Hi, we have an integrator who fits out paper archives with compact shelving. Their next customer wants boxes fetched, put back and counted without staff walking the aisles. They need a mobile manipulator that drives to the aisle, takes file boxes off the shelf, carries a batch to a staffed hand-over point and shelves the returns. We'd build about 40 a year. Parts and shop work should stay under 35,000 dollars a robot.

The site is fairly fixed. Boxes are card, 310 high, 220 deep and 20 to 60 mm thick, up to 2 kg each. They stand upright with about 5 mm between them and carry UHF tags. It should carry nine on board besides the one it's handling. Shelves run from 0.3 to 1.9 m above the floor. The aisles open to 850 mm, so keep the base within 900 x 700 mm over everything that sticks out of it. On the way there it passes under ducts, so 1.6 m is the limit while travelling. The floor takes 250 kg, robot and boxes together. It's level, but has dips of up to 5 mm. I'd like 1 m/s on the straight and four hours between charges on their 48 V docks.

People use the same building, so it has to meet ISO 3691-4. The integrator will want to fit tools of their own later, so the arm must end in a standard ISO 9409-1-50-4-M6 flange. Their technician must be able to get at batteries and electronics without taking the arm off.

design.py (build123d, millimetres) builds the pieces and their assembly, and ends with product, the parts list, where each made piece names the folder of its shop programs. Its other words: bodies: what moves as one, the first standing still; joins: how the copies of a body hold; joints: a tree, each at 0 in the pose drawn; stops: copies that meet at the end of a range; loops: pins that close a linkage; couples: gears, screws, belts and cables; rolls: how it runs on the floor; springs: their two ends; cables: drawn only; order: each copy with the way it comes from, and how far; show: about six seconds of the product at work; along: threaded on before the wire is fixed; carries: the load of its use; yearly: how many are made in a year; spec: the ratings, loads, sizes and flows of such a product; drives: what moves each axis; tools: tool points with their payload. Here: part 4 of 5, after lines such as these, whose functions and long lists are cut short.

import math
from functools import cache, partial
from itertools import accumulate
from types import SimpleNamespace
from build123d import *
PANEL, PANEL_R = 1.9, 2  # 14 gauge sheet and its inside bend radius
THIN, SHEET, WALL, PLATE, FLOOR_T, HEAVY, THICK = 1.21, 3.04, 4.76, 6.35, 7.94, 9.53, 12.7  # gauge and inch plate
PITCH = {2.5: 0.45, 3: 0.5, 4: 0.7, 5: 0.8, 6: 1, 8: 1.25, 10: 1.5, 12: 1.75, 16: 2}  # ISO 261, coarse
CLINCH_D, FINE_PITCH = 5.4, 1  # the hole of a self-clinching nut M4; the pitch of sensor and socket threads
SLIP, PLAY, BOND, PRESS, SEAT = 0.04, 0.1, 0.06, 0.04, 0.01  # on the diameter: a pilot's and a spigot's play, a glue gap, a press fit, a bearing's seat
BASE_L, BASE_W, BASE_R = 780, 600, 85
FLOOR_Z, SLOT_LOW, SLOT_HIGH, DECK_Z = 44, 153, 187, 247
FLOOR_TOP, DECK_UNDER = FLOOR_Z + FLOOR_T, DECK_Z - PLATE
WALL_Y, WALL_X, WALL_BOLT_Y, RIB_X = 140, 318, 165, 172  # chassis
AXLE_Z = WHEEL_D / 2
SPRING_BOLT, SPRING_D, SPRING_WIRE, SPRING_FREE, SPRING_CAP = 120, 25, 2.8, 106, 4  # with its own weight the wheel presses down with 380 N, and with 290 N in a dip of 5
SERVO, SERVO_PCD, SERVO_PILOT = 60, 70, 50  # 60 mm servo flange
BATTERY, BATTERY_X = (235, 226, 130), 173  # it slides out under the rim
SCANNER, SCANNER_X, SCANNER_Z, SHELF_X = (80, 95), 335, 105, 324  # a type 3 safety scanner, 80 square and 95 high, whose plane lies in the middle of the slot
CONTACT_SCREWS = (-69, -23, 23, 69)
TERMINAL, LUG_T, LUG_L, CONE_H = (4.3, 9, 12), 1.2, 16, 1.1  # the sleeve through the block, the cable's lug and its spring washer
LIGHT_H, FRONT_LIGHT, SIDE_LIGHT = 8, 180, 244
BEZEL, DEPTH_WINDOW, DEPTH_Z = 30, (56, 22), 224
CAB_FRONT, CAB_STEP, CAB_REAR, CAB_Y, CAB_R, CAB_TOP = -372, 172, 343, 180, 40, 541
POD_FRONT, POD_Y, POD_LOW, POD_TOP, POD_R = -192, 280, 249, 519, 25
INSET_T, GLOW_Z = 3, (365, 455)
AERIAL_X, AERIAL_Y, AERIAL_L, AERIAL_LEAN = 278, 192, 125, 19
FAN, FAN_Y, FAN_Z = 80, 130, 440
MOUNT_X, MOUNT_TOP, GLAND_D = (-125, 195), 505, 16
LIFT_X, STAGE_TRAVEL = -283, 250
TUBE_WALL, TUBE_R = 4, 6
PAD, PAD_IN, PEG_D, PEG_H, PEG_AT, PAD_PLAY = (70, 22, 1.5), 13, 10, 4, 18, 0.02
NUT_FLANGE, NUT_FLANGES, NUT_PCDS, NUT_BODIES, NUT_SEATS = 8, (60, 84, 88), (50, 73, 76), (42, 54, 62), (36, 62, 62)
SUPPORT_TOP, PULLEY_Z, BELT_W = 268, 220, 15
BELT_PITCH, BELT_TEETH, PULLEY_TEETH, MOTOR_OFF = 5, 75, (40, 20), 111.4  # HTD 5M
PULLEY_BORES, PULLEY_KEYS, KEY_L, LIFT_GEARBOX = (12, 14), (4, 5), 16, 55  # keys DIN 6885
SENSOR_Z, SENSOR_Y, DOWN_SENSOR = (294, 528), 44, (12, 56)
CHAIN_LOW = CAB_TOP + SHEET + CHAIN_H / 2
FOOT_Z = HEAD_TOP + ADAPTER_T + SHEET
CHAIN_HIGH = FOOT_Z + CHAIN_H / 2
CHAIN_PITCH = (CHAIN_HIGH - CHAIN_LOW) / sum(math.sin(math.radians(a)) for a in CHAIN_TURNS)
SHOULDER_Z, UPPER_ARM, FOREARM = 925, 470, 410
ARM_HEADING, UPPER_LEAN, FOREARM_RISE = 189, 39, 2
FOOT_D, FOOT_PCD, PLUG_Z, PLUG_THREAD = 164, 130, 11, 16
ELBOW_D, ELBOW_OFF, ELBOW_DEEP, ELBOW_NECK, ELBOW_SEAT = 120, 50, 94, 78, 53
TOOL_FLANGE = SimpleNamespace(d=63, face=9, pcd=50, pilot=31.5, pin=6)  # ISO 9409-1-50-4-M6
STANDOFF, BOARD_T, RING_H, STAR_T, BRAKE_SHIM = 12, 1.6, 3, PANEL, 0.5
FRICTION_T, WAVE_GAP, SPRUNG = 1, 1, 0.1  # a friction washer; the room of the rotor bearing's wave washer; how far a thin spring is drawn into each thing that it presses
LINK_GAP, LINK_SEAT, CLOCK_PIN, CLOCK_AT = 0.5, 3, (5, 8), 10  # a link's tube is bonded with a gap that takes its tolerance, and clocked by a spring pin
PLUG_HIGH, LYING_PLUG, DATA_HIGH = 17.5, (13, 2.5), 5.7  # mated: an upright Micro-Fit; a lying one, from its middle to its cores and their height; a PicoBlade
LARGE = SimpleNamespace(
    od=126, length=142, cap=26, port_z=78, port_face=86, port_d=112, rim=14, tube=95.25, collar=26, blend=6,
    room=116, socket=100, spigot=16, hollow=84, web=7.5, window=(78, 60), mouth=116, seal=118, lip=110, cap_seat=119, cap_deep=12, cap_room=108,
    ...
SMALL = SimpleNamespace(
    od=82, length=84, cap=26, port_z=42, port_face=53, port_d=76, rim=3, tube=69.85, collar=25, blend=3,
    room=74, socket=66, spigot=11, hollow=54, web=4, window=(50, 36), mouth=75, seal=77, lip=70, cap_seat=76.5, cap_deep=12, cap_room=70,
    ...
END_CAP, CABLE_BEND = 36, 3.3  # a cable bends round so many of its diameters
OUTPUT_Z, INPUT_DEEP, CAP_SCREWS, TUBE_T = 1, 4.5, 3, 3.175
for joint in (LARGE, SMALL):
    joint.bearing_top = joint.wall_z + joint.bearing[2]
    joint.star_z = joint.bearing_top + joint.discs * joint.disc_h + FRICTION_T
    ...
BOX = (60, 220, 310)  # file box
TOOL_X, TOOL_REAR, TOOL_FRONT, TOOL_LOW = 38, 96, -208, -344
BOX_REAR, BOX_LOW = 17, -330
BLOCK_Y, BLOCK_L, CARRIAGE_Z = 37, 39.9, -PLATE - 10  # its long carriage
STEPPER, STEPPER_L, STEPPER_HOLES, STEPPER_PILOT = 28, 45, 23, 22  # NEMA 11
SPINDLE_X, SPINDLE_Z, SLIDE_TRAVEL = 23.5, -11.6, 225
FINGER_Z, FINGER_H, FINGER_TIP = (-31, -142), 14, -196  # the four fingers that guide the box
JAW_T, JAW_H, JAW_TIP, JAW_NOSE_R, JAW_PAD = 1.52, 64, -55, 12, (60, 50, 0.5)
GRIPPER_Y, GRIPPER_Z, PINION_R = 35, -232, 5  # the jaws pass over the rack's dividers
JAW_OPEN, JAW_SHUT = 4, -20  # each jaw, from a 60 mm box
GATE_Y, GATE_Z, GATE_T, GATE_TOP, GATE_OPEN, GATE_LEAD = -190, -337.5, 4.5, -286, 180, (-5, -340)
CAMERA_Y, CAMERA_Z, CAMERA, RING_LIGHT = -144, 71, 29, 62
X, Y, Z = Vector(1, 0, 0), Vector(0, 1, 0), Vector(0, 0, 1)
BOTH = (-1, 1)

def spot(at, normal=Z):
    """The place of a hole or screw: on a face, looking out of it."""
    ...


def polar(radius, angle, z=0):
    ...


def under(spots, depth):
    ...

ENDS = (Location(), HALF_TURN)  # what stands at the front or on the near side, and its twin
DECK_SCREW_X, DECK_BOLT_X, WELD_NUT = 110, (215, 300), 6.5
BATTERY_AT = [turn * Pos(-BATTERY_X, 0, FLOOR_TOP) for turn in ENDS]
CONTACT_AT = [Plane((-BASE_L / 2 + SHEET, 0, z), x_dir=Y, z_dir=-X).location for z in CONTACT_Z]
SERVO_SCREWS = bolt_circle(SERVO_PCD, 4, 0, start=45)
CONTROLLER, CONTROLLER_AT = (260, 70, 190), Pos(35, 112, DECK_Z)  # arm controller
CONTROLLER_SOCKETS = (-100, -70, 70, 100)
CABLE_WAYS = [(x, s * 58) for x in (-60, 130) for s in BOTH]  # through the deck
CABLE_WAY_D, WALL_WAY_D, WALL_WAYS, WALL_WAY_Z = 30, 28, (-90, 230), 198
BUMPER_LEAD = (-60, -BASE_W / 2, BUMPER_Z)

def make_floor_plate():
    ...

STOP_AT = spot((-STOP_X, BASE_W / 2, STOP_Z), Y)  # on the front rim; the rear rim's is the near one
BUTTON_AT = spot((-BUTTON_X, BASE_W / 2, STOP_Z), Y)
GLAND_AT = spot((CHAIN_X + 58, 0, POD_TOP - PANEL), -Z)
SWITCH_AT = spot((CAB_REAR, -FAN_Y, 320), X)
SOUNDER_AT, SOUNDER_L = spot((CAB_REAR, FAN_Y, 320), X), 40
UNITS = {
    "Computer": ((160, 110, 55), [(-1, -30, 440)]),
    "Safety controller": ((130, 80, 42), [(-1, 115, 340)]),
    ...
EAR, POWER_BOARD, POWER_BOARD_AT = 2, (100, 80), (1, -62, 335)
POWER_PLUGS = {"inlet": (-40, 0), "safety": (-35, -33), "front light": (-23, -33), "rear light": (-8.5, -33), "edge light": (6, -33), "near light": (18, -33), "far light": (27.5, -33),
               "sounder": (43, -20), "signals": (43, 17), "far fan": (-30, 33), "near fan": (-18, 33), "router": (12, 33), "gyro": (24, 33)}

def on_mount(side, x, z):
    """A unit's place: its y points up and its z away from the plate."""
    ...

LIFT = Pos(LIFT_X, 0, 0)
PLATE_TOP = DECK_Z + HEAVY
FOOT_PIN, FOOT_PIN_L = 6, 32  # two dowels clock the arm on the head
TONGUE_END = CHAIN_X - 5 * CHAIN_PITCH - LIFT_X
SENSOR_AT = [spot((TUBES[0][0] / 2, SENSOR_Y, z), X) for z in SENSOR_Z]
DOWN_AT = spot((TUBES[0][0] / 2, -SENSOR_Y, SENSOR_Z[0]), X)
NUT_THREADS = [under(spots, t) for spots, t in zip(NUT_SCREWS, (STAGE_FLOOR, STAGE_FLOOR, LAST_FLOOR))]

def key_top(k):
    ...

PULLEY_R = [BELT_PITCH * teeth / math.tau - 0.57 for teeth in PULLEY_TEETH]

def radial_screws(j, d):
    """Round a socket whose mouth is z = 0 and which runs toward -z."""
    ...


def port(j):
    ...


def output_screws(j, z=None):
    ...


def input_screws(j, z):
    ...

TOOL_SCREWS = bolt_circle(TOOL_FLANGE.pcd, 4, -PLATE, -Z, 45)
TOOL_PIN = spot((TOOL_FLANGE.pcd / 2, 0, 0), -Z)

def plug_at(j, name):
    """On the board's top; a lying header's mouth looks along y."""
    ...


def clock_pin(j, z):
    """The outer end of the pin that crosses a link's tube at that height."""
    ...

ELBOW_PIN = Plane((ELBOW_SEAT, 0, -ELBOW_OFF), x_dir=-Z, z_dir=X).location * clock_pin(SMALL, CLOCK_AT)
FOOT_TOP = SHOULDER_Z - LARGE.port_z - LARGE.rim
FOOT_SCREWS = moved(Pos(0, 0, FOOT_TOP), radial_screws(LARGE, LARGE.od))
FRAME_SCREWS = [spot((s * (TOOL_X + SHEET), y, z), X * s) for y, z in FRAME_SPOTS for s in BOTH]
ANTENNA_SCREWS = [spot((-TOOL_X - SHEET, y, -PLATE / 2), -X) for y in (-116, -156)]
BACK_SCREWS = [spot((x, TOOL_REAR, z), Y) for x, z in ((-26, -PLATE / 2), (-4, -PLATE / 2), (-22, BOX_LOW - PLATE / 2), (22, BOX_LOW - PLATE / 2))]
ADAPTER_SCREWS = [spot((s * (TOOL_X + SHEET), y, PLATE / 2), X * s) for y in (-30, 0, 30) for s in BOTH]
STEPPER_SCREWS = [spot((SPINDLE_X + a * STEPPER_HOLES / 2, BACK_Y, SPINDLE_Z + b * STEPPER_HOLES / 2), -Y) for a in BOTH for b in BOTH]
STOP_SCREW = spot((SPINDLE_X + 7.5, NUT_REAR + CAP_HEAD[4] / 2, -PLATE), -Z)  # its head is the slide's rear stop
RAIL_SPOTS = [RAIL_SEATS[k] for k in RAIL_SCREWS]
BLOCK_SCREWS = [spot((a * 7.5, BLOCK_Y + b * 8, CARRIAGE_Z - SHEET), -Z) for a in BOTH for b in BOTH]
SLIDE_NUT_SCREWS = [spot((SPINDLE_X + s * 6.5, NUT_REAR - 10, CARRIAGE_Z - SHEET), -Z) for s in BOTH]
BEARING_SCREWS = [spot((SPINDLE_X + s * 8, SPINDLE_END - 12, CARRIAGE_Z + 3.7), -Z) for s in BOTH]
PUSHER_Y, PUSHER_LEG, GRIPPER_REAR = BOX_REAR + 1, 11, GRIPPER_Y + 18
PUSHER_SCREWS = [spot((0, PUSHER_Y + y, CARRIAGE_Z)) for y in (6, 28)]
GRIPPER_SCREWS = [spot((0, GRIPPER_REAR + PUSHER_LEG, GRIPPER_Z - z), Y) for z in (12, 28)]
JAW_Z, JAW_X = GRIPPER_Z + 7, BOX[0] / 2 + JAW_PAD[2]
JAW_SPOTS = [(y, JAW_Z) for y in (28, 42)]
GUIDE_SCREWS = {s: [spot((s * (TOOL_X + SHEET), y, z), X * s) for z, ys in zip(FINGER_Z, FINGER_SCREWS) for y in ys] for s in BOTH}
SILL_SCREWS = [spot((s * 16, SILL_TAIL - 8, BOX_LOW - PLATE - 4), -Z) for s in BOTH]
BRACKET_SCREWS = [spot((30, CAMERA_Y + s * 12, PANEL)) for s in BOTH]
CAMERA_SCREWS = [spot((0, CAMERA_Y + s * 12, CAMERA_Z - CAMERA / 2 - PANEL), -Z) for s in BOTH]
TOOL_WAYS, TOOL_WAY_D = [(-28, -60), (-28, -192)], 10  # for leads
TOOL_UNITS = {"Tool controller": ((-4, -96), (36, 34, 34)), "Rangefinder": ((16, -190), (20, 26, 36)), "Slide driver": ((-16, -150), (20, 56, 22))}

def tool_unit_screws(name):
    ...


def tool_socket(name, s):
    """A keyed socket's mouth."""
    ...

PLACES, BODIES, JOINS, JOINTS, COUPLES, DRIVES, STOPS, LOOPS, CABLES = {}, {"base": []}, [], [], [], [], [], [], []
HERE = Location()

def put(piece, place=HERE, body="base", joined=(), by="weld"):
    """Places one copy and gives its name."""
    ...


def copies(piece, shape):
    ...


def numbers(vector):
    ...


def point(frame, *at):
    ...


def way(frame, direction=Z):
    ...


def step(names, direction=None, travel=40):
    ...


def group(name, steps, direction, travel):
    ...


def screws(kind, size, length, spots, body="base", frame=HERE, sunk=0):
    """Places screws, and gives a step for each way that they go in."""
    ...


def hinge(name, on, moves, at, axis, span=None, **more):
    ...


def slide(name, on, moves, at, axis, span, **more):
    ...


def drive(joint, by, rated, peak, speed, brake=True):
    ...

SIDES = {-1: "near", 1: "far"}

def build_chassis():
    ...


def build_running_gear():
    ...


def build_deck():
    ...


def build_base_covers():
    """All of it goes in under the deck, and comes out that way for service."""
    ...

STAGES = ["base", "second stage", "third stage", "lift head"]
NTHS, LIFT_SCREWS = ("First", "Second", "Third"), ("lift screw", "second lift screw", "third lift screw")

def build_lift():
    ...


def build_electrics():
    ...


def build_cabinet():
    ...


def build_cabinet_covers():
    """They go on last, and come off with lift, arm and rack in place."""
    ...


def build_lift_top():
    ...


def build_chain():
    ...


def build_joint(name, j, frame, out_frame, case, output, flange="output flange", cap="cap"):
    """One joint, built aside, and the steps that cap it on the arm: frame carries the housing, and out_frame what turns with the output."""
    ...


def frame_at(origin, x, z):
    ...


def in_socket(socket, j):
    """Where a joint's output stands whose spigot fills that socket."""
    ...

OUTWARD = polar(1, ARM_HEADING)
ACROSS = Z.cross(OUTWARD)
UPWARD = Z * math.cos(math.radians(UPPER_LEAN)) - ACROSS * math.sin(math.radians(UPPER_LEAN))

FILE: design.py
FORWARD = ACROSS * math.cos(math.radians(FOREARM_RISE)) + Z * math.sin(math.radians(FOREARM_RISE))
OUT1 = in_socket(LIFT * Pos(0, 0, FOOT_TOP), LARGE)
J1 = frame_at(OUT1.position, OUTWARD, Z)
OUT2 = in_socket(J1 * port(LARGE), LARGE)
J2 = frame_at(OUT2.position, UPWARD, OUTWARD)
J3 = frame_at(J2.position + UPWARD * UPPER_ARM, -UPWARD, OUTWARD)
OUT3 = frame_at(J3.position, FORWARD, OUTWARD)
ELBOW = OUT3 * Pos(0, 0, -LARGE.rim)
J4 = frame_at(point(ELBOW, FOREARM, 0, -ELBOW_OFF + SMALL.port_z), -FORWARD, -OUTWARD)
WRIST = SMALL.port_z + SMALL.rim + SMALL.port_face
J5 = frame_at(point(J4, 0, 0, SMALL.port_z - WRIST) + ACROSS * SMALL.port_z, -OUTWARD, -ACROSS)
OUT4 = in_socket(J5 * port(SMALL), SMALL)
J6 = frame_at(point(J5, 0, 0, SMALL.port_z - WRIST) - Z * SMALL.port_z, -ACROSS, Z)
OUT5 = in_socket(J6 * port(SMALL), SMALL)
OUT6 = Pos(J6.position)
TOOL = OUT6 * Pos(0, 0, -TOOL_FLANGE.face - PLATE)
AXES = [
    ("J1", LARGE, J1, "shoulder", OUT1, STAGES[3], True, (-184, 166)),
    ("J2", LARGE, J2, "upper arm", OUT2, "shoulder", True, (-214, 136)),
    ("J3", LARGE, J3, "upper arm", OUT3, "forearm", False, (-33, 287)),
    ("J4", SMALL, J4, "forearm", OUT4, "wrist 1", False, (-175, 175)),
    ("J5", SMALL, J5, "wrist 1", OUT5, "wrist 2", False, (-175, 175)),
    ("J6", SMALL, J6, "wrist 2", OUT6, "tool", False, (-175, 175)),  # the arm's own; with this tool on, the controller keeps to -135 and 155, where the units on its top near the wrist
]


def build_arm():
    """The joints go on open. Each one's leads are threaded, plug by plug, through its cable tube and past its neighbour's motor case, and only then is it capped. The wrist is built aside."""
    joints, caps = {}, {}
    for name, j, frame, case, out_frame, output, turns, span in AXES:
        hinge(name, *((output, case) if turns else (case, output)), frame.position, way(frame), span)
        joints[name], caps[name] = build_joint(name, j, frame, out_frame, case, output, *(("tool flange", "end cap") if name == "J6" else ()))
    port_screws = lambda j, frame, body: screws("Sunk", j.screw, 12 if j is LARGE else 10, radial_screws(j, j.port_d), body, frame * port(j))
    steps = group("J1", joints["J1"], Z, 25) + screws("Sunk", 4, 20, FOOT_SCREWS, STAGES[3], LIFT)
    steps += group("J2", joints["J2"], OUTWARD, 25) + port_screws(LARGE, J1, "shoulder")
    pinned = lambda at, body, seat: step(put("Clock pin", at * Pos(0, 0, -CLOCK_PIN[1]), body, seat, "press"), way(at), 15)

    def collar(piece, j, frame, body, tube):
        name = put(piece, frame * port(j), body, tube, "glue")
        return [step(name, -way(frame, X), 30), pinned(frame * port(j) * clock_pin(j, LINK_SEAT + CLOCK_AT), body, name)]

    tube = put("Upper arm tube", J2 * port(LARGE) * Pos(0, 0, LINK_SEAT), "upper arm")
    steps += group("upper arm", [step(tube), *[s for frame in (J2, J3) for s in collar("Large collar", LARGE, frame, "upper arm", tube)]], UPWARD, 25) + port_screws(LARGE, J2, "upper arm")
    steps += group("J3", joints["J3"], UPWARD, 25) + port_screws(LARGE, J3, "upper arm")
    elbow = put("Elbow", ELBOW, "forearm")
    tube = put("Forearm tube", J4 * port(SMALL) * Pos(0, 0, LINK_SEAT), "forearm", elbow, "glue")
    steps += group("forearm", [step(elbow), step(tube, FORWARD, 30), pinned(ELBOW * ELBOW_PIN, "forearm", elbow), *collar("Small collar", SMALL, J4, "forearm", tube)], -OUTWARD, 25)
    steps += screws("Sunk", 4, 16, radial_screws(LARGE, ELBOW_D), "forearm", ELBOW)
    wrist = joints["J4"]
    for name, frame, body in (("J5", J5, "wrist 1"), ("J6", J6, "wrist 2")):
        wrist += group(name, joints[name], -way(frame, X), 20) + port_screws(SMALL, frame, body)
    steps += group("wrist", wrist + caps.pop("J5") + caps.pop("J6"), -way(J4, X), 20) + port_screws(SMALL, J4, "forearm")
    return steps + [s for closing in caps.values() for s in closing]


def build_tool():
    part = lambda piece, body="tool", *join, at=HERE: put(piece, TOOL * at, body, *join)
    fasten = lambda kind, size, length, spots, body="tool": screws(kind, size, length, spots, body, TOOL)
    top = part("Tool top")
    stop = fasten("Cap", 4, 6, [STOP_SCREW])
    steps = [step(top), *stop, step([part("Tool grommet", at=Pos(at)) for at in TOOL_WAYS], Z, 12)]
    for name in TOOL_UNITS:
        steps += [step(part(name), Z, 20), *fasten("Cap", 3, 8, tool_unit_screws(name))]
    steps += group("camera", [step(part("Camera bracket")), step([part("Camera"), part("Lens"), part("Ring light")], Z, 40), *fasten("Cap", 3, 6, CAMERA_SCREWS)], Z, 80) + fasten("Cap", 3, 8, BRACKET_SCREWS)
    bearing, motor = part("Screw bearing"), [part("Slide motor"), part("Slide screw", "slide screw")]
    nut = part("Slide nut", "carriage")
    rail = [part("Slide rail"), part("Slide block", "carriage")]
    steps += [step(rail, -Z, 20), {**fasten("Cap", 3, 8, RAIL_SPOTS)[0], "aside": {rail[1]: [0, -60, 0]}}]
    steps += group("tool back", [step(part("Tool back")), step(motor, Y, 330), *fasten("Cap", 2.5, 10, STEPPER_SCREWS), step(nut, -Y, 270)], -Z, 40) + fasten("Sunk", 3, 12, BACK_SCREWS[:2])
    carriage = [step(part("Pusher", "carriage")), step(part("Carriage", "carriage"), Z, 10), *fasten("Sunk", 3, 12, PUSHER_SCREWS, "carriage")]
    steps += [step(bearing, -Y, 50), *fasten("Cap", 3, 12, BEARING_SCREWS), *group("carriage", carriage, -Z, 20), *fasten("Button", 3, 6, BLOCK_SCREWS, "carriage"), *fasten("Button", 3, 8, SLIDE_NUT_SCREWS, "carriage")]
    gripper, pinion = part("Gripper", "carriage"), part("Gripper pinion", "jaw pinion", at=Pos(0, GRIPPER_Y, GRIPPER_Z))
    fingers = {s: part("Gripper finger", f"{side} jaw", at=Pos(s * JAW_X, GRIPPER_Y, 0) * Rot(0, 0, 90 - 90 * s)) for s, side in SIDES.items()}
    steps += [step([gripper, pinion, *fingers.values()], -Y, 50), *fasten("Button", 3, 16, GRIPPER_SCREWS, "carriage")]
    for s, side in SIDES.items():
        body = f"{side} jaw"
        jaw = part("Jaw", body, at=Plane.YZ.offset(s * (JAW_X + JAW_T / 2)).location)
        pad = part("Jaw pad", body, jaw, "glue", at=Plane.YZ.offset(s * (JAW_X - JAW_PAD[2] / 2)).location)
        steps += group(body, [step(jaw), step(pad, -X * s, 5)], X * s, 20) + fasten("Button", 3, 8, [spot((s * (JAW_X + JAW_T), y, z), X * s) for y, z in JAW_SPOTS], body)
        slide(body, "carriage", body, point(TOOL, 0, GRIPPER_Y, GRIPPER_Z), X * s, (JAW_SHUT, JAW_OPEN))
    steps.append(step(part("File box", "box"), -Z, BOX[2]))
    sill = part("Sill")
    gate_motor = [part("Gate motor", "tool", sill, "glue"), part("Gate shaft", "gate")]
    steps += group("tool floor", [step(part("Tool floor")), step(sill, -Z, 15), *fasten("Cap", 3, 10, SILL_SCREWS), step(gate_motor, X, 45), {"put": [part("Gate", "gate", gate_motor[1], "glue")], "path": [[5.5, 0, 0], [0, -30, 0]]},
                                  step(part("Gate pin", "tool", sill, "glue", at=spot((-17, GATE_Y, GATE_Z), -X)), -X, 25)], -Z, 20) + fasten("Sunk", 3, 12, BACK_SCREWS[2:])
    for s, side in SIDES.items():
        guides = [part(f"{name} box guide", at=frame_at((s * TOOL_X, 0, z), Y, -X * s)) for name, z in zip(("Upper", "Lower"), FINGER_Z)]
        steps += group(f"{side} frame", [step(part(f"{side.title()} frame")), step(guides, -X * s, 10), *fasten("Sunk", 3, 8, GUIDE_SCREWS[s])], X * s, 20)
    steps += [step(part("Tag antenna"), -X, 20), *fasten("Sunk", 3, 12, FRAME_SCREWS + ANTENNA_SCREWS)]
    adapter = part("Tool adapter")
    flange = group("tool adapter", [step(adapter), step(part("Tool dowel", "tool", adapter, "press", at=Pos(TOOL_PIN.position - Z * 6)), Z, 20)], -Z, 10) + fasten("Sunk", 6, 12, under(TOOL_SCREWS, PLATE))
    steps = flange + group("tool", steps, -Z, 20) + fasten("Button", 3, 8, ADAPTER_SCREWS)
    slide("box slide", "tool", "carriage", point(TOOL, 0, BLOCK_Y, CARRIAGE_Z), -Y, (0, SLIDE_TRAVEL), after={"gate": GATE_OPEN})
    slide("box", "carriage", "box", point(TOOL, 0, 0, BOX_LOW), -Y, (0, 300), loose=True, after={"gate": GATE_OPEN})  # the jaws grip it, and it is loose only when they open
    hinge("slide screw", "tool", "slide screw", point(TOOL, SPINDLE_X, 0, SPINDLE_Z), Y)
    hinge("jaw pinion", "carriage", "jaw pinion", point(TOOL, 0, GRIPPER_Y, GRIPPER_Z), Z)
    hinge("gate", "tool", "gate", point(TOOL, 0, GATE_Y, GATE_Z), X, (0, GATE_OPEN))
    COUPLES.extend([{"follows": "slide screw", "drive": "box slide", "ratio": 360 / 6, "between": [motor[1], nut], "unit": True},
                    {"follows": "jaw pinion", "drive": "near jaw", "ratio": -math.degrees(1 / PINION_R), "between": [pinion, fingers[-1]], "unit": True},
                    {"follows": "far jaw", "drive": "jaw pinion", "ratio": -math.radians(PINION_R), "between": [fingers[1], pinion], "unit": True}])
    STOPS.extend([{"joint": "box slide", "at": 0, "between": [nut, stop[0]["put"][0]]}, {"joint": "box slide", "at": SLIDE_TRAVEL, "between": [nut, bearing]}])
    drive("box slide", motor, 45, 60, 120, False)
    drive("near jaw", [gripper, pinion], 40, 60, 30)
    drive("gate", gate_motor, 0.15, 0.3, 90, False)
    return steps


SPRINGS, CHAIN_LINKS = [], []
# Every screw goes in with medium thread locker, which also seals the screws of the joints' caps.
ORDER = build_chassis() + build_running_gear() + build_deck() + build_lift() + build_electrics() + build_cabinet() + build_lift_top() + build_arm() + build_tool()
ORDER += build_base_covers() + build_cabinet_covers() + build_chain()


# ================================================================ cables
# Supply rails
#   48 V battery, 2 x 20 Ah in parallel, each pack with its own fuse: main fuse 40 A, main switch, then the contactor and both converters, on 6 mm2 cores.
#   Every return goes to the ground bar and from there to the batteries. The front contacts charge at 30 A, and are dead until a charger is sensed.
#   48 V drives, behind the contactor: three servo drives (10 A, 30 A peak in the motor's leads) and the arm controller (20 A). The precharge relay fills their capacitors before it closes.
#   48 V arm bus, 20 A (960 W) as far as J3 and 8 A beyond, with CAN and one Ethernet pair: arm controller, chain, arm plug, and from joint board to joint board to the tool controller.
#   In the arm, power and data have keyed plugs of their own, which pass the cable tubes: a Micro-Fit 6 with three cores of 0.75 mm2 a pole (14.6 over its latch, in a bore of 15.9),
#   from J4 on a lying Micro-Fit 2 with one (8.7, in 9.5), and for data a PicoBlade 4 (7.5).
#   24 V, 10 A, second converter: computer, and over its USB the depth cameras. 24 V, 10 A, first converter: the arm controller's logic, which so outlasts the contactor,
#   and the power board; from that the safety controller with its scanners and sensor, five lights, the sounder and two fans.
#   12 V, 2 A, on the power board: router and gyro, on JST PH plugs, which fit none of its 24 V outlets (JST XH). 24 V, 3 A, in the tool controller: everything on the tool.
#   Outside the arm, all cables but the 6 mm2 cores have several cores, their returns among them.
# Drivers and inputs
#   Wheel motors and lift motor, each with its encoder and brake: one servo drive and one hybrid cable each. The lift's end sensors go to its drive.
#   CAN runs from the computer through all three drives. The scanners' range data go to the router.
#   Joint motors: the three-phase bridge of each joint board, 20 A in the large ones. Its brake output holds the solenoid, and both encoder chips sit on it over their magnet rings.
#   Slide motor: slide driver. Gripper, gate motor, camera, rangefinder and tag reader: tool controller.
#   Lights and sounder: six switches on the power board, worked by the computer's outputs. The end and edge lights show green, blue or red for ready, at work and stopped,
#   each side light flashes for a turn, and the sounder warns before any start and while the base turns or reverses (ISO 3691-4).
#   Into the safety controller, each in two channels: stop buttons, push buttons, bumpers, each scanner's field and contour outputs, both wheel encoders, the lift's down sensor,
#   the arm controller's safe home output and the contactor's mirror contact. Out of it: one safe line to each of the three drives, one to the arm controller, and the contactor's coil.
# Guarding
#   Each scanner sees 184 degrees, ahead or astern, and the band hides the flanks. Lift, arm and tool are not limited in force and never work beside people: the safety controller has two modes.
#   Work: only while both scanners find, as their reference contour, a wall within 150 of each flank (an aisle's shelving, or the sides of the hand-over bay), and both fields, 3 m long,
#   are clear. The wheel drives then have their torque off and their brakes on.
#   Travel: only while the down sensor and the safe home output are on. The lift's torque is off, the arm is in safe standstill over the deck, and the tool's motors are cut.
#   The encoders choose the fields and limit the speed: 1.2 m/s on the straight, and 10 degrees a second on the spot, at which a corner stops within the bumper's 10 mm.
#   A broken field or contour is a protective stop. The arm stops under power and is watched at standstill (category 2), so it doesn't sink and nothing restarts; wheels and lift brake
#   and lose their torque, and the tool's motors are cut. At work it goes on only after a reset. A stop button, a bumper or a broken limit is a stop of category 1:
#   all drives brake to a stand, the contactor drops and the brakes close.
def on(body, frame, *corners):
    return [(body, point(frame, *Vector(c))) for c in corners]

def cable(d, *corners, finish="black rubber"):
    """Leads a cable round corners, which are on the base unless they name a body."""
    bodies, points = zip(*[c if len(c) == 2 else ("base", Vector(*c)) for c in (tuple(c) for c in corners)])
    ways = [(b - a).normalized() for a, b in zip(points, points[1:])]
    through, radius = [(bodies[0], points[0], ways[0])], CABLE_BEND * d
    for body, corner, a, b in zip(bodies[1:], points[1:], ways, ways[1:]):
        angle, inward = math.radians(a.get_angle(b)), (b - a * a.dot(b)).normalized()
        centre, parts = corner - a * radius * math.tan(angle / 2) + inward * radius, math.ceil(angle / 0.8)
        for turn in (angle * k / parts for k in range(parts + 1)):
            through.append((body, centre + (a * math.sin(turn) - inward * math.cos(turn)) * radius, a * math.cos(turn) + inward * math.sin(turn)))
    through.append((bodies[-1], points[-1], ways[-1]))
    kept = [t for t, after in zip(through, through[1:]) if (after[1] - t[1]).length > 0.5] + through[-1:]
    CABLES.append({"d": d, "finish": finish, "through": [[body, numbers(at), numbers(heading)] for body, at, heading in kept]})


def socket(name, along, lane, copy=0, row=-1):
    """Out of a socket in a unit's lower or upper row, as far as the lane that lies so far off the mounting plate."""
    (length, height, depth), places = UNITS[name]
    side, x, z = places[copy]
    return [(x + along, side * y, z + row * (height / 2 - 9)) for y in (WALL / 2 + depth + 5, lane)]


def drive_link(copy, side, y):
    """Up out of a socket in a servo drive's top."""
    (_, height, _), places = UNITS["Servo drive"]
    _, x, z = places[copy]
    return [(x + side * 18, y, z + height / 2 + rise) for rise in (5, 34)]


def power_plug(name, lane):
    x, y = POWER_PLUGS[name]
    return [tuple(point(on_mount(*POWER_BOARD_AT), x, y, z)) for z in (STANDOFF + BOARD_T + 2, lane)]


def controller_socket(k, height, off=0):
    return [tuple(point(CONTROLLER_AT, CONTROLLER_SOCKETS[k] + off, 0, z)) for z in (CONTROLLER[2] + 10, height - DECK_Z)]


def battery_socket(k, y, *heights):
    return [tuple(point(BATTERY_AT[k], -BATTERY[0] / 2 - 6, y, z - FLOOR_TOP)) for z in heights]


def through_deck(k, angle, low, radius=8):
    at = Vector(CABLE_WAYS[k]) + polar(radius, angle)
    return [(at.X, at.Y, DECK_Z + 22), (at.X, at.Y, low)]


def through_wall(x, side):
    return [(x, side * y, WALL_WAY_Z) for y in (WALL_Y - 30, WALL_Y + 50)]


def into_scanner(s, level, z):
    """Over the battery, down between it and the band, and into the scanner's side."""
    x, y = s * (SCANNER_X - 26), s * SCANNER[0] / 2
    return [(x, y + s * (42 - z), level), (x, y + s * (42 - z), SCANNER_Z + z), (x, y, SCANNER_Z + z)]


def lay_supply():
    plus, minus = (partial(cable, 5, finish=f"{colour} rubber") for colour in ("red", "black"))
    top = FLOOR_TOP + BATTERY[2] - 8
    switch = [[(x, -FAN_Y, SWITCH_AT.position.Z + s * 4) for x in (CAB_REAR - 50, 209 - s * 5)] for s in BOTH]
    for k, (core, at) in enumerate(zip((minus, plus), CONTACT_AT)):
        lug, y = point(at, CONTACT_SCREWS[-1] + LUG_L, 0, -TERMINAL[2] - 2.8), 108 - 6 * k
        core(lug, (lug.X, y, lug.Z), *battery_socket(0, y, lug.Z), *battery_socket(0, 92 - 20 * k, top - 22))
        core(*battery_socket(0, 46 + 8 * k, top, 193 + 6 * k), *battery_socket(1, 46 + 8 * k, 193 + 6 * k, top))
    plus(*socket("Main fuse", -7, 56), *through_deck(3, 315, 206), *battery_socket(1, 70, 206, top))
    minus(*socket("Ground bar", 27, 64), *through_deck(3, 45, 213), *battery_socket(1, 78, 213, top))
    plus(*socket("Main fuse", 7, 54), (204, 54, 360), *switch[1][::-1])
    plus(*switch[0], (214, 70, 430), *socket("Contactor", 2, 71)[::-1])
    cable(4, *socket("Precharge relay", 6, 60), *socket("Contactor", 6, 60)[::-1])
    plus(*socket("Contactor", -6, 71), *socket("Servo drive", 20, 71, 2)[::-1])
    minus(*socket("Ground bar", -28, 63), *socket("Servo drive", 12, 63, 2)[::-1])
    for k in (2, 1):
        plus(*socket("Servo drive", -20, 72, k), *socket("Servo drive", 20, 72, k - 1)[::-1])
        minus(*socket("Servo drive", -12, 64, k), *socket("Servo drive", 12, 64, k - 1)[::-1])
    plus(*socket("Contactor", 10, 67), (173, 67, 505), *controller_socket(2, 505, 4)[::-1])
    minus(*socket("Ground bar", 19, 66), (119, 66, 495), *controller_socket(2, 495, -4)[::-1])
    plus(*socket("Contactor", -12, 65), *socket("Converter", 5, 65, 1)[::-1])
    minus(*socket("Ground bar", 11, 53), *socket("Converter", -3, 53, 1)[::-1])
    cable(4, *socket("Converter", -25, 49, 1), *socket("Converter", 25, 49)[::-1])
    cable(4, *socket("Converter", -25, 49), *power_plug("inlet", 46.6)[::-1])
    cable(3, *socket("Converter", 15, 58), (60, 58, 470), *controller_socket(1, 470, 5)[::-1])
    cable(4, *socket("Converter", -12, 50, 1), (70, 44, 284), (70, -80, 284), *socket("Computer", 70, 80)[::-1])


def lay_drives():
    top, plug = AXLE_Z + SERVO / 2 - 1, PLATE_TOP + LIFT_GEARBOX + 112
    cable(7, *socket("Servo drive", 0, 70), (-80, 66, 480), (-136, 66, 480), (-136, 66, plug), (-136, 12, plug), finish="orange rubber")
    cable(7, *socket("Servo drive", 0, 70, 1), (4, 70, 320), *through_deck(1, 0, 212), (-15, -100, 212), ("near swing arm", Vector(-15, -100, top)), finish="orange rubber")
    cable(7, *socket("Servo drive", 0, 70, 2), (88, 70, 320), *through_deck(3, 135, 208), (15, 100, 208), ("far swing arm", Vector(15, 100, top)), finish="orange rubber")
    for k, at in enumerate(SENSOR_AT):
        tail = point(LIFT * at, 0, 0, 24)
        cable(3, tail, (-115, tail.Y, tail.Z), *socket("Servo drive", -24 + 5 * k, 58)[::-1])
    cable(4, *socket("Computer", -60, 78), (-90, -78, 520), (-90, 60, 520), *socket("Servo drive", -10, 60)[::-1])
    for k in (0, 1):
        cable(4, *drive_link(k, 1, 28), *drive_link(k + 1, -1, 28)[::-1])
    for k, s in enumerate(BOTH):
        cable(4, *socket("Router", -23 + 16 * k, 96), (40, -96, 300), *through_deck(0, 45 + 270 * k, 203), *into_scanner(s, 203, 12), finish="blue rubber")
        cable(4, *socket("Computer", -45 + 10 * k, 80), *through_deck(0, 225 - 90 * k, DEPTH_Z - 2), (s * 140, -75, DEPTH_Z - 2), (s * 372, -75, DEPTH_Z - 2), (s * 372, -32, DEPTH_Z - 2))
    cable(4, *socket("Computer", 60, 78), *socket("Router", -30, 78)[::-1], finish="blue rubber")
    cable(4, *socket("Router", -15, 50), (115, -50, 522), *controller_socket(1, 522)[::-1], finish="blue rubber")
    cable(3, *socket("Computer", 50, 90), *socket("Gyro", -10, 90)[::-1])
    cable(3, *socket("Computer", 40, 86), *socket("Safety controller", -56, 86)[::-1])
    for s, side in ((-1, 30), (1, 15)):
        stud = Vector(AERIAL_X, s * AERIAL_Y, POD_TOP - 9)
        cable(3, stud, stud - Z * 40, (218, s * 115, 470), *[(218, -50, 470)] * (s > 0), *socket("Router", side, 50)[::-1])


def lay_safety():
    out = lambda k, low=WALL_WAY_Z: socket("Safety controller", -14 + 9 * k, 66) + through_deck(2, 180 + 40 * k, low, 9.5)
    for k, (turn, s) in enumerate(zip(ENDS, BOTH)):
        for n, (at, length) in enumerate(((STOP_AT, 44), (BUTTON_AT, 30))):
            tail = point(turn * at, 0, 0, -length)
            cable(4, *out(2 * k + n), *through_wall(s * (WALL_WAYS[1] + 5 - 10 * n), -s), (tail.X, -s * 235, tail.Z), tail)
        cable(4, *out(4 + k, 207), *into_scanner(s, 207, 24))
        x, y, z = BUMPER_LEAD
        way_in = [*through_wall(WALL_WAYS[0], -1), (WALL_WAYS[0], -215, 128), (WALL_WAYS[0], y + 12, 128), (x, y + 12, z), BUMPER_LEAD]
        cable(3, *out(6 + k), *[point(turn, *corner) for corner in way_in])
    cable(3, *socket("Safety controller", -26, 62), (89, -62, 288), (89, 40, 288), (120, 56, 310), (151, 58, 440), *socket("Contactor", -2, 58)[::-1])
    upper = partial(socket, "Safety controller", row=1)
    for k in range(3):
        start, link = upper(-52 + 8 * k, 70), drive_link(k, 1, 12)
        cable(4, *start, (*start[1][:2], link[1][2]), *link[::-1], finish="yellow rubber")
    for k, (s, side) in enumerate(SIDES.items()):
        encoder = Vector(0, s * 27, AXLE_Z + 27)
        cable(4, *upper(20 + 8 * k, 90), *through_deck(2, 180 * k, 187, 3), (encoder.X, encoder.Y, 187), (f"{side} swing arm", encoder), finish="yellow rubber")
    tail = point(LIFT * DOWN_AT, 0, 0, DOWN_SENSOR[1])
    cable(4, tail, (-110, tail.Y, tail.Z), (-90, -90, 340), *upper(-60, 90)[::-1], finish="yellow rubber")
    for k in (0, 1):  # the arm controller's safe stop inputs, and its safe home output
        x, z = 55 - 6 * k, 280 + 6 * k
        cable(3, *socket("Safety controller", -32 - 8 * k, 62), (x, -62, z), (x, 52, z), (-40 - 6 * k, 73, 300), (-40 - 6 * k, 73, 470), *controller_socket(0, 470, 3 - 6 * k)[::-1], finish="yellow rubber")
    cable(3, *power_plug("safety", 36), (0, 36, 290), (0, -72, 290), *socket("Safety controller", -48, 72)[::-1])


def lay_services():
    top, over = SLOT_HIGH + LIGHT_H + 14, DECK_UNDER - 11
    for k, (name, s) in enumerate((("front light", -1), ("rear light", 1))):
        x = s * (BASE_L / 2 - PANEL - 3.5)
        cable(3, *power_plug(name, 40), *through_deck(1, 150 + 50 * k, over), (s * 330, 82, over), (x, 82, over), (x, 82, top))
    for k, (name, s) in enumerate((("near light", -1), ("far light", 1))):
        x, y = -s * (6 + WALL_WAYS[0]), s * (BASE_W / 2 - PANEL - 3.5)
        cable(3, *power_plug(name, 40), *through_deck(1, 270 - 180 * k, WALL_WAY_Z), *through_wall(x, s), (x, s * 240, over), (x, y, over), (x, y, top))
    cable(3, *power_plug("edge light", 40), (-130, 100, 360), (CAB_FRONT + PANEL + INSET_T + 3, 100, 360))
    for name, s, z in (("far fan", 1, 361), ("near fan", -1, 366)):
        cable(3, *power_plug(name, 42 + 2 * s), (0, 42, z), (190, 42, z), (219, 42, z + 20), (219, s * FAN_Y, FAN_Z), (CAB_REAR - PANEL - 25, s * FAN_Y, FAN_Z))
    cable(3, *power_plug("sounder", 48), (0, 50, 353), (205, 50, 353), (205, FAN_Y, SOUNDER_AT.position.Z), point(SOUNDER_AT, 0, 0, -SOUNDER_L))
    plug = power_plug("signals", 82)
    cable(4, *socket("Computer", -72, 78), (-102, -78, 513), (-102, plug[1][1], 513), *plug[::-1])
    for name, z in (("Router", 512), ("Gyro", 516)):
        start, end = power_plug(name.lower(), 34), socket(name, 5, 44)
        cable(3, *start, (-40, 34, 385), (-40, 34, z), (end[1][0], -44, z), *end[::-1])


def out_of_plug(j, name, k):
    """The corners of a bus lead from its plug, and the height at which it can lie level again after rising."""
    bend, board = CABLE_BEND * j.bus[k], Pos(0, 0, j.board_z)
    if k == 2:
        return [point(board * plug_at(j, name + " data"), 0, 0, 2)], j.board_z + BOARD_T + DATA_HIGH + bend
    at, side = board * plug_at(j, name), 2 * k - 1
    if j is LARGE:
        return [point(at, 2.5 * side, 0, 2)], j.board_z + BOARD_T + PLUG_HIGH + bend
    reach, high = LYING_PLUG
    return [point(at, 1.5 * side, y, high) for y in (0, reach + bend)], j.board_z + BOARD_T + high + 2 * bend + 0.5


def centre_lead(j, k):
    """From the board, over and into the cable tube."""
    start, top = out_of_plug(j, "centre", k)
    return [*start, (start[-1].X, start[-1].Y, top), (*j.in_duct[k], top)]


def port_lead(j, k, y, z):
    """From the board, down past the motor case and into the side port, so far off its axis."""
    (first, *lying), top = out_of_plug(j, "port", k)
    end = Vector(j.annulus, y, j.port_z + z)
    if not lying:
        return [first, (first.X, first.Y, top), (j.annulus, first.Y * (j is LARGE), top), end]
    angle = -math.degrees(math.acos(first.X / j.annulus))
    return [first, polar(j.annulus, angle, first.Z), polar(j.annulus, angle, j.case_end), polar(j.annulus, angle / 2, j.case_end - 11), end + Z * 12, end]


def lay_arm():
    links = [place for body, frame in CHAIN_LINKS for place in on(body, frame, (CHAIN_PITCH / 2, 0, 0))]
    x = GLAND_AT.position.X
    cable(9, *controller_socket(3, 484), (x, 112, 484), (x, 55, 460), (x, 0, 460), (x, 0, CHAIN_LOW), links[0])
    CABLES[-1]["through"] += [[body, numbers(at), numbers(way(frame, X))] for (body, at), (_, frame) in zip(links[1:], CHAIN_LINKS[1:])]
    CABLES[-1]["through"] += [[STAGES[3], [LIFT_X + x, 0, CHAIN_HIGH], [-1, 0, 0]] for x in (TONGUE_END - 30, LARGE.od / 2 + 45)]
    joints = {name: (j, frame, case) for name, j, frame, case, *_ in AXES}

    def centre(name, k):
        j, frame, case = joints[name]
        return on(case, frame, *centre_lead(j, k))

    def side(name, k, toward):
        j, frame, case = joints[name]
        off = point(frame.inverse(), toward)
        return on(case, frame, *port_lead(j, k, off.Y, off.Z - j.port_z))

    def below(name, k, z):
        """Under a joint's cable tube, in line with that lead."""
        j, frame, _ = joints[name]
        return point(frame, *j.in_duct[k], z)

    for k, colour in enumerate(("red", "black", "blue")):
        large, small = (partial(cable, j.bus[k], finish=f"{colour} rubber") for j in (LARGE, SMALL))
        foot, elbow = below("J1", k, FOOT_Z + PLUG_Z - J1.position.Z), below("J3", k, -LARGE.rim - ELBOW_OFF)
        large(*centre("J1", k), (STAGES[3], foot), *on(STAGES[3], LIFT, (LARGE.od / 2 - 12, foot.Y, foot.Z)))
        large(*side("J1", k, below("J2", k, 0)), *centre("J2", k)[::-1])
        middle = point(J2, UPPER_ARM / 2, *[(-2.5, LARGE.port_z), (2.5, LARGE.port_z), (0, LARGE.port_z + 4)][k])
        large(*side("J2", k, middle), *side("J3", k, middle)[::-1])
        small(*centre("J3", k), ("forearm", elbow), *side("J4", k, elbow)[::-1])
        for name, after in (("J4", "J5"), ("J5", "J6")):
            small(*side(after, k, below(name, k, 0)), *centre(name, k)[::-1])
        x, flange = (0, 2.2, -2.2)[k], point(TOOL.inverse(), below("J6", k, 0))
        small(*centre("J6", k), *on("tool", TOOL, (flange.X, flange.Y, 3), (x, -58, 3), (x, -58, 27), (x, -79, 27)))
    for j, frame, case in joints.values():
        low, top = j.board_z + BOARD_T + 2, j.board_z + BOARD_T + j.motor_plug + CABLE_BEND * j.lead[2]
        x, y, _ = j.plugs["motor"]
        cable(j.lead[2], *on(case, frame, (0, j.lead[0], j.stack_z + j.stack + j.coil), (0, j.lead[0], top), (x, y, top), (x, y, low)))
        x, y, _ = j.plugs["brake"]
        cable(1.2, *on(case, frame, (x, -5.5, j.case_end + 23.4), (x, y, j.case_end + 23.4), (x, y, low)))


def lay_tool():
    lead = lambda d, *corners: cable(d, *on("tool", TOOL, *corners))
    (front, rear), (far, near) = ([tool_socket(name, s) for s in BOTH] for name in ("Tool controller", "Slide driver"))
    (x, rear_way), (_, front_way) = TOOL_WAYS
    lead(3, front, front - X * 14, near - X * 10, near)
    lead(2.4, far, far - X * 12, (x - 17, front_way, far.Z), (x, front_way, far.Z), (x, front_way, -9), (x + 5, 62, -9), (12, 80, -42), (12, TOOL_REAR + 35, -42), (12, TOOL_REAR + 35, SPINDLE_Z - STEPPER / 2))
    x_gate, z_gate = GATE_LEAD
    lead(2, rear + Z * 2, rear + (-14, 0, 2), (-43, rear_way - 2, 27), (x, rear_way - 2, 27), (x, rear_way - 2, -12), (x - 4, 60, -13), (x_gate, 70, -40), (x_gate, 70, z_gate), (x_gate, GATE_Y + 1, z_gate))
    cable(2.4, *on("tool", TOOL, rear - Z * 2, rear + (-16, 0, -2), (-45, rear_way + 2, 23), (x, rear_way + 2, 23), (x, rear_way + 2, -13), (-20, 82, -13)),
          *on("carriage", TOOL, (-20, 82, GRIPPER_Z - 20), (-20, GRIPPER_REAR, GRIPPER_Z - 20)))  # its upright length is coiled, and stretches with the slide
    lead(3.5, (0, CAMERA_Y + 29, CAMERA_Z), (0, -98, CAMERA_Z), (0, -98, 34))
    lead(3, (10, -177, 28), (10, -113, 28))
    lead(2, (-TOOL_X - SHEET / 2, -125, 0), (-TOOL_X - SHEET / 2, -125, 30), (-12, -125, 30), (-12, -113, 30))


for lay in (lay_supply, lay_drives, lay_safety, lay_services, lay_arm, lay_tool):
    lay()

# ================================================================ the pieces, as made or bought
BLACK, WHITE, ORANGE, DARK, COLUMN = "#1f1f21 paint", "#eceef0 paint", "#c8662d paint", "#3a3b3e paint", "#5b5e62 paint"
HARD_ANODISED, ANODISED = "#5b5e62 anodised aluminium", "#1f1f21 anodised aluminium"
SILVER, RED, PALE = "#b6b8bc paint", "#b3262b paint", "#d9dbde paint"
STEEL, MILD, ALLOY, FORMING, CASTING = "steel DC01", "mild steel S235", "aluminium 6061-T6", "aluminium 5052-H32", "aluminium A356"


def made(names, material, finish):
    return {name: {"folder": name.lower().replace(" ", "_"), "material": material, "finish": finish} for name in names}


def bought(name, material, finish, grams, threads=(), **more):
    return {"bought": name, "material": material, "finish": finish, "grams": grams, **({"threads": list(threads)} if threads else {}), **more}


def tapped(spots, size, depth, pitch=None, male=False):
    return [{"male": male, "d": size, "pitch": pitch or PITCH[size], "from": numbers(s.position), "to": numbers(point(s, 0, 0, -depth))} for s in spots]


def stud(size, pitch, high, low):
    return tapped([Pos(0, 0, high)], size, high - low, pitch, True)


def joint_pieces(size, j, gear, motor, bearing, steady, grams):
    steady = "thin section ball bearing {}, {} x {} x {}".format(steady, *j.steady)
    gear, motor = f"strain wave gear with crossed-roller output bearing, light high-torque type, {gear}", f"frameless torque motor {motor}, 48 V"
    return {
        **made([f"{size} housing"], CASTING, SILVER), **made([f"{size} cap"], ALLOY, RED), **made([f"{size} output flange", f"{size} collar"], ALLOY, SILVER),
        **made([f"{size} motor case", f"{size} cable tube"], ALLOY, "aluminium"), **made([f"{size} rotor shaft"], "steel C45", "blackened steel"), **made([f"{size} brake star"], "stainless steel 304", "stainless steel"),
        **made([f"{size} joint board"], "FR4", "green"),
        f"{size} reducer": bought(gear, "alloy steel", "grey steel", grams[0]),
        f"{size} reducer output": bought(gear, "bearing steel", "bright steel", grams[1], tapped(output_screws(j, OUTPUT_Z), j.screw, j.out_deep)),
        f"{size} wave generator": bought(gear, "alloy steel", "bright steel", grams[2], tapped(input_screws(j, j.input_end), 3, INPUT_DEEP)),
        f"{size} stator": bought(motor, "laminated silicon steel", "copper", grams[3]),
        f"{size} rotor": bought(motor, "steel ring with neodymium magnets", "nickel", grams[4]),
        f"{size} bearing inner": {"bought": f"BEARING {bearing}"}, f"{size} bearing outer": {"bought": f"BEARING {bearing}"},
        f"{size} tube bearing inner": bought(steady, "bearing steel", "bright steel", grams[5]), f"{size} tube bearing outer": bought(steady, "bearing steel", "bright steel", grams[5]),
        f"{size} wave washer": bought(f"wave washer for a bearing seat of {j.bearing[1]}, free height 2", "spring steel", "blackened steel", 0.45 if j is LARGE else 0.25, flexible=True),
        f"{size} disc spring": bought(f"disc spring {j.magnet} x {j.bearing[0] + 0.2} x {j.disc_t}, free height {j.disc_free}", "spring steel", "blackened steel", grams[6], flexible=True),
        f"{size} friction washer": bought(f"friction washer {j.bearing[0] + PLAY} x {j.magnet} x {FRICTION_T}, dry sintered bronze", "sintered bronze", "bronze", grams[7]),
        f"{size} brake shim": bought(f"shim ring DIN 988, {j.bearing[0]} x {j.shim} x {BRAKE_SHIM}", "steel", "bright steel", 1.8 if j is LARGE else 0.9),
        f"{size} circlip": bought(f"shaft circlip DIN 471 {j.bearing[0]} x {j.clip.t}, groove {j.clip.groove} x {j.clip.slot}", "spring steel", "blackened spring steel", 1.9 if j is LARGE else 0.83),
        f"{size} rotor magnet": bought(f"incremental encoder magnet ring {j.magnet} x {j.stem} on a steel hub", "steel", "black", 6),
        f"{size} output magnet": bought(f"absolute encoder magnet ring {j.duct + 6:.0f} x {j.duct:.0f} on a spring clip", "steel", "black", 4),
        f"{size} lip seal": bought(f"shaft seal {j.lip} x {j.seal} x 3, NBR", "rubber NBR", "black rubber", 4),
        f"{size} O ring": {"bought": f"ORING {j.cap_seat - 2.4:g}x1.5"},
    }


CASTOR = "plate castor 100 high with polyurethane wheel 75, rated 75 kg"
WHEEL_DRIVE = "servo motor 48 V 400 W with two-output safety encoder, spring brake and 20 to 1 planetary gearbox"
LIFT_MOTOR = "servo motor 48 V 400 W with encoder, spring brake and 4 to 1 planetary gearbox, flange 60"
LIFT_SCREW, SUPPORT = "telescopic lead screw in three stages, Tr20, Tr32 and Tr44 x 5, stroke 750, self-locking, greased for life, 4 kN push and pull", "flanged bearing unit, bore 15, pilot 40, with paired angular-contact bearings"
CHAIN = "energy chain 60 x 29, radius 67, with a reversed length and end brackets"
STOP_BUTTON, SOLENOID = "emergency stop button 22 mm, 2 NC, twist release", "brake solenoid 48 V 3 W with spring-loaded hardened pin 4 mm"
SLIDE_MOTOR, SLIDE_RAIL = "lead screw stepper motor NEMA 11, closed loop, 24 V, Tr6 x 6 with block nut", "profile rail and carriage miniature 9, long, 265 long, 2.55 kN"
GRIPPER, GATE_MOTOR, VISION = "servo motor gripper 24 V, parallel, rack and pinion actuator, self-locking, 48 stroke", "planetary gear motor 10 mm, 12 V, 15 rpm, with encoder", "colour and depth camera with lens and ring light, 24 V"
STANDARDS = {"Cap": "ISO4762", "Button": "ISO7380", "Sunk": "ISO10642", "Set": "ISO4026"}
DARK_SCREWS = ("Sunk screw M3x8", "Sunk screw M3x12", "Sunk screw M4x14", "Button screw M3x8", "Button screw M4x10", "Cap screw M3x8", "Cap screw M8x35")  # on the black and grey pieces
PIECES = {
    **made(["Floor plate", "Chassis wall", "Chassis rib", "Castor plate", "Pivot lug", "Pivot pin", "Bump plate", "Battery guide", "Scanner shelf", "Deck", "Lift plate"], MILD, BLACK),
    **made(["Front skirt", "Rear skirt", "Slot floor", "Rim", "Belt guard", "Near cover", "Far cover", "Chain tongue"], STEEL, BLACK), **made(["Band"], STEEL, ORANGE), **made(["Column cover", "Top cover"], STEEL, DARK),
    **made(["Front shell", "Near side", "Far side", "Near pod", "Far pod", "Rear cover"], STEEL, WHITE), **made(["Mounting plate", "Motor nut plate"], MILD, "zinc steel"),
    **made(["Post", "Post back", "Post collar", "Rack tray", "Rack end", "Divider"], STEEL, PALE), **made(["Post foot"], MILD, PALE),
    **made(["Front inset"], "acrylic", "#3d3e40 plastic"), **made(["Contact block", "Bumper cover", "Sill", "Gate", "Screw bearing"], "PA12", "black plastic"), **made(["Contact strip"], "copper", "nickel"),
    **made(["Swing arm", "Spring cap", "Second floor", "Third floor", "Fourth floor"], ALLOY, "aluminium"), **made(["Wheel spring"], "spring steel", "blackened steel"),
    **made(["First tube", "Second tube", "Third tube", "Fourth tube"], "aluminium 6063-T6", HARD_ANODISED), **made(["Lift flange", "Lift head"], ALLOY, HARD_ANODISED), **made(["Lift collar", "Second cap", "Third cap"], "PA12", COLUMN),
    **made(["Guide pad"], "acetal (POM)", "white plastic"), **made(["Arm adapter", "Upper arm tube", "Forearm tube", "Small tool flange"], ALLOY, SILVER), **made(["Elbow"], CASTING, SILVER), **made(["Small end cap"], ALLOY, RED),
    **made(["Arm foot"], ALLOY, BLACK), **made(["Tool adapter", "Tool top", "Tool back", "Tool floor", "Near frame", "Far frame", "Upper box guide", "Lower box guide", "Pusher"], ALLOY, ANODISED), **made(["Camera bracket"], FORMING, "aluminium"), **made(["Carriage"], "stainless steel 304", "blackened steel"), **made(["Jaw"], "spring steel", "blackened steel"),
    **made(["Jaw pad"], "rubber NBR", "black rubber"), **made(["Power board"], "FR4", "green"),
    **joint_pieces("Large", LARGE, "size 25, ratio 100, 140 N m average and 200 N m peak, hollow shaft 29", "85 x 23, bore 51, 2.4 N m", 6805, 6704, (1060, 380, 160, 500, 190, 3, 1.45, 2.1)),
    **joint_pieces("Small", SMALL, "size 14, short, with flanges to order, ratio 100, 14 N m average and 36 N m peak, hollow shaft 14", f"50 x 14, bore {SMALL.rotor_bore}, 0.42 N m", 6803, 6701, (330, 130, 55, 105, 45, 1.5, 0.4, 1)),
    **{name: {"bought": f"{STANDARDS[name.split()[0]]} {name.split()[-1]}", "finish": "blackened steel" if name in DARK_SCREWS else "zinc steel"} for name in PLACES if " screw M" in name},
    "Nut M4": {"bought": "ISO4032 M4"}, "Thin nut M8": {"bought": "ISO4035 M8"}, "Clinch nut": {"bought": "CLINCH M4"}, "Washer M4": {"bought": "ISO7089 M4"},
    "Tool dowel": {"bought": "ISO2338 6x18"}, "Foot dowel": {"bought": f"ISO2338 {FOOT_PIN}x{FOOT_PIN_L}"}, "Gate pin": {"bought": "ISO2338 3x20"},
    "Weld nut": bought("hexagon weld nut DIN 929 M8", "mild steel", "black paint", 6, tapped([Pos(0, 0, WELD_NUT)], 8, WELD_NUT)),
    "Terminal sleeve": bought("spacer {} x {} x {}, tinned brass".format(*TERMINAL), "brass", "nickel", 5), "Cable lug": bought("bare ring terminal 6 mm2, M4, tinned copper", "copper", "nickel", 2),
    "Cone washer": bought("conical spring washer DIN 6796, 4", "spring steel", "zinc steel", 0.4),
    **{f"{name} grommet": bought(f"cable grommet for a hole of {hole}", "rubber EPDM", "black rubber", hole // 8) for name, hole in (("Wall", WALL_WAY_D), ("Deck", CABLE_WAY_D), ("Tool", TOOL_WAY_D))},
    "Cable gland": bought("brass cable gland M16 x 1.5, cable 5 to 9 mm", "brass", "nickel", 22, stud(GLAND_D, 1.5, 0, -8)), "Panel nut M16": bought("gland nut M16 x 1.5", "brass", "nickel", 2.8, tapped([Pos(0, 0, 3)], GLAND_D, 3, 1.5)),
    "Standoff": bought(f"hexagon standoff M3 x {STANDOFF}, male and female", "brass", "nickel", 1.8, stud(3, 0.5, 0, -4) + tapped([Pos(0, 0, STANDOFF)], 3, 7)),
    "Castor top": bought(CASTOR, "zinc steel", "zinc steel", 153), "Castor fork": bought(CASTOR, "zinc steel", "blackened steel", 194), "Castor wheel": bought(CASTOR, "polyurethane on nylon", "black plastic", 87),
    "Wheel drive": bought(WHEEL_DRIVE, "aluminium", "black paint", 3100, tapped(SERVO_SCREWS, 5, 12)), "Wheel shaft": bought(WHEEL_DRIVE, "alloy steel", "bright steel", 150, tapped([Pos(0, 0, 45.5)], 6, 16)),
    "Drive wheel": bought("drive wheel 150 x 40, polyurethane on cast iron, keyed bore 16, 300 kg", "cast iron", "black rubber", 2400),
    "Wheel washer": bought("large washer 6.4 x 24 x 2", "steel", "zinc steel", 7), "Stop washer": bought("large washer 6.4 x 30 x 3", "steel", "zinc steel", 16),
    "Pivot bush": bought("sintered bronze bush 20 x 26 x 25", "sintered bronze SINT-A50, oil-soaked", "bronze", 35.77),
    "Spring bolt": bought(f"shoulder screw ISO 7379, 10 x {SPRING_BOLT}, M8", "alloy steel", "blackened steel", 88, stud(8, 1.25, 0, -13)),
    "Battery": bought("lithium iron phosphate battery 48 V 20 Ah with 40 A fuse, protection board, thermistor, switched charge port, ears and handle", "steel case", "#27384f paint", 12500),
    "Scanner": bought("safety laser scanner 80 x 80 x 95 on its bracket, type 3, PL d, 24 V 6 W, 270 degrees, 5 m, switched fields and reference contour on two pairs of outputs", "aluminium", "black plastic", 850), "Depth camera": bought("depth camera 5 V 3 W, USB", "aluminium", "#3a3b3e paint", 90),
    "Bumper": bought("safety edge 14 x 10, two-channel, 1250 long", "rubber EPDM", "black rubber", 210),
    "End light": bought("LED light bar 24 V 2 W, red, green and blue with a common plus, 180 long", "PC", "#9fe3e0 plastic", 35), "Side light": bought("LED light bar 24 V 3 W, 244 long", "PC", "#9fe3e0 plastic", 45),
    "Edge light": bought("LED edge light 24 V 2 W, red, green and blue with a common plus, two strips", "PC", "#6fd0d8 plastic", 90),
    "Stop button": bought(STOP_BUTTON, "PA6", "black plastic", 42, stud(22, 1.5, 0, -16)), "Stop head": bought(STOP_BUTTON, "PA6", "red plastic", 9),
    "Push button": bought("push button 19 mm with square bezel, 24 V, start and reset", "PA6", "#3d3e40 plastic", 20, stud(19, 1, 0, -14)),
    "Main switch": bought("battery isolator switch 60 V 63 A, 22 mm", "PA6", "red plastic", 90, stud(22, 1.5, 0, -16)),
    "Sounder": bought("panel buzzer 22 mm, 24 V 0.5 W, 85 dB", "PA6", "black plastic", 22, stud(22, 1.5, 0, -16)),
    "Panel nut M22": bought("panel nut M22 x 1.5", "PA6", "grey plastic", 4, tapped([Pos(0, 0, 5)], 22, 5, 1.5)), "Panel nut M19": bought("panel nut M19 x 1", "brass", "nickel", 4, tapped([Pos(0, 0, 3)], 19, 3, 1)),
    "Panel nut M8": bought("panel nut M8 x 0.75", "brass", "nickel", 1.3, tapped([Pos(0, 0, 3)], 8, 3, 0.75)), "Lock nut": bought("bearing lock nut M15 x 1", "steel", "blackened steel", 18, tapped([Pos(0, 0, 8)], 15, 8, 1)),
    "Aerial": bought("whip antenna 2.4 and 5 GHz, bulkhead", "ABS", "black plastic", 25, stud(8, 0.75, 0, -9)),
    "Fan": bought("fan 24 V 2 W, 80 x 25", "PBT", "black plastic", 85),
    "Computer": bought("fanless computer 24 V 45 W with CAN and eight 24 V outputs", "aluminium", "grey paint", 1600), "Safety controller": bought("safety controller 24 V 8 W, two channels, with safe speed monitor for two encoders", "PC", "yellow plastic", 500),
    "Router": bought("wireless router and Ethernet switch 12 V 8 W", "aluminium", "dark grey paint", 250), "Gyro": bought("inertial measurement unit 12 V 1 W, CAN", "aluminium", "aluminium", 80),
    "Servo drive": bought("servo drive 48 V, 10 A, 30 A peak, CAN, two-channel safe stop 1, safe torque off and safe brake output", "aluminium", "black paint", 420), "Contactor": bought("contactor 60 V 100 A with mirror contact, coil 24 V", "PA6", "black plastic", 190),
    "Precharge relay": bought("precharge relay 60 V with resistor 22 ohm 25 W, coil 24 V", "PA6", "black plastic", 50),
    "Main fuse": bought("fuse 58 V 40 A in its holder", "PA6", "black plastic", 45), "Ground bar": bought("covered distribution bar 60 V 100 A, six ways", "PA6", "black plastic", 70),
    "Converter": bought("DC converter 48 V to 24 V 240 W", "aluminium", "aluminium", 300),
    "Arm controller": bought("arm controller 48 V 20 A with 24 V logic supply, CAN, two-channel inputs for safe stop 1 and 2, safe standstill and safe home output", "steel case", "grey paint", 4800),
    "First spindle": bought(LIFT_SCREW, "steel C45", "bright steel", 880, stud(15, 1, 248, 238)), "Second spindle": bought(LIFT_SCREW, "steel C45", "bright steel", 1020), "Third spindle": bought(LIFT_SCREW, "steel C45", "bright steel", 1380),
    **{f"{nth} nut": bought(LIFT_SCREW, "bronze", "bronze", grams, tapped(threads, 5, NUT_FLANGE)) for nth, grams, threads in zip(NTHS, (430, 900, 970), NUT_THREADS)},
    "Screw support": bought(SUPPORT, "steel", "blackened steel", 270), "Support sleeve": bought(SUPPORT, "bearing steel", "bright steel", 35),
    "Lift motor": bought(LIFT_MOTOR, "aluminium", "black paint", 2600), "Lift motor shaft": bought(LIFT_MOTOR, "alloy steel", "bright steel", 80),
    **{f"{shaft} pulley": bought(f"timing pulley HTD 5M, {PULLEY_TEETH[k]} teeth, 15 wide, keyed bore {PULLEY_BORES[k]}", "aluminium", "aluminium", grams, tapped([spot((PULLEY_R[k], 0, BELT_W / 2), X)], 4, PULLEY_R[k] - key_top(k) - 0.3))
       for k, (shaft, grams) in enumerate((("Screw", 150), ("Motor", 35)))},
    **{f"{shaft} key": bought(f"parallel key DIN6885 A {size} x {size} x {KEY_L}, steel C45", "steel C45", "bright steel", size - 2) for shaft, size in zip(("Screw", "Motor"), PULLEY_KEYS)},
    **{f"{name} pad shim": bought(f"laminated shim {PAD[0]} x {high:g} x 0.75 with two {ways}, peels in foils of 0.025", "stainless steel", "stainless steel", 5)
       for name, high, ways in (("Upper", PAD[1] / 2 + PAD_IN, "slots"), ("Lower", PAD[1], "holes"))},
    "Lift belt": bought(f"timing belt HTD 5M, 15 wide, endless, {BELT_TEETH} teeth", "rubber CR", "black rubber", 22),
    "Buffer": bought("rubber buffer 16, stud M6", "rubber NR", "black rubber", 12, stud(6, 1, 0, -8)), "Bump stop": bought("rubber buffer 20 x 10, stud M6", "rubber NR", "black rubber", 9, stud(6, 1, 0, -8)),
    "End sensor": bought("inductive sensor M8 x 1, 24 V, 3 mm on all metals, normally closed", "stainless steel", "stainless steel", 14, stud(8, FINE_PITCH, 0, -TUBE_WALL)),
    "Down sensor": bought("fail-safe inductive sensor M12 x 1, 24 V, PL d, two channels, on while it sees metal", "stainless steel", "stainless steel", 35, stud(DOWN_SENSOR[0], FINE_PITCH, 0, -TUBE_WALL)),
    "Chain anchor": bought(CHAIN, "PA6", "black plastic", 30), "Chain link": bought(CHAIN, "PA6", "black plastic", 26), "Chain end": bought(CHAIN, "PA6", "black plastic", 28),
    "Arm socket": bought("hybrid panel socket M16 x 1, keyed, 60 V 25 A and data", "brass", "nickel", 16, stud(PLUG_THREAD, FINE_PITCH, 0, -11)), "Arm plug": bought("hybrid plug with locking clip, keyed, 60 V 25 A and data", "PA6", "black plastic", 40),
    "Clock pin": bought("slotted spring pin ISO 8752 {} x {}".format(*CLOCK_PIN), "spring steel", "bright steel", 0.8),
    "Solenoid": bought(SOLENOID, "steel", "zinc steel", 18), "Brake pin": bought(SOLENOID, "steel", "bright steel", 1),

    "Slide rail": bought(SLIDE_RAIL, "bearing steel", "ground steel", 100), "Slide block": bought(SLIDE_RAIL, "bearing steel", "ground steel", 26, tapped(under(BLOCK_SCREWS, SHEET), 3, 3)),
    "Slide motor": bought(SLIDE_MOTOR, "steel", "black paint", 140, tapped(under(STEPPER_SCREWS, PLATE), 2.5, 4.5)), "Slide screw": bought(SLIDE_MOTOR, "stainless steel", "bright steel", 50),
    "Slide nut": bought(SLIDE_MOTOR, "brass", "brass", 25, tapped(under(SLIDE_NUT_SCREWS, SHEET), 3, 6)),
    "Gripper": bought(GRIPPER, "aluminium", "black paint", 280, tapped(under(GRIPPER_SCREWS, PUSHER_LEG), 3, 8)),
    "Gripper pinion": bought(GRIPPER, "steel", "bright steel", 3), "Gripper finger": bought(GRIPPER, "steel", "bright steel", 20, tapped([spot((0, y - GRIPPER_Y, z), X) for y, z in JAW_SPOTS], 3, 7)),
    "Gate motor": bought(GATE_MOTOR, "steel", "steel", 14), "Gate shaft": bought(GATE_MOTOR, "steel", "bright steel", 1),
    "Camera": bought(VISION, "aluminium", "black paint", 70, tapped(under(CAMERA_SCREWS, PANEL), 3, 6)), "Lens": bought(VISION, "glass", "#9a9ab0 paint", 35), "Ring light": bought(VISION, "PC", "white plastic", 60),
    "Tool controller": bought("tool controller 24 V 3 A with Ethernet switch, gate motor output and safe torque off over the bus", "aluminium", "grey steel", 70), "Slide driver": bought("closed-loop stepper driver 24 V 1.5 A", "aluminium", "grey steel", 45),
    "Rangefinder": bought("laser rangefinder 24 V 1 W", "zinc", "grey steel", 45), "Tag antenna": bought("UHF RFID reader 24 V 3 W with panel antenna", "ABS", "white plastic", 30),
    "File box": bought("file box 310 x 220 x 60", "card", "#d9c0a6 card", 600, prop=True),
}

if __name__ == "__main__":
    assembly = Compound(children=[
        *copies("Floor plate", make_floor_plate()),  # Floor plate
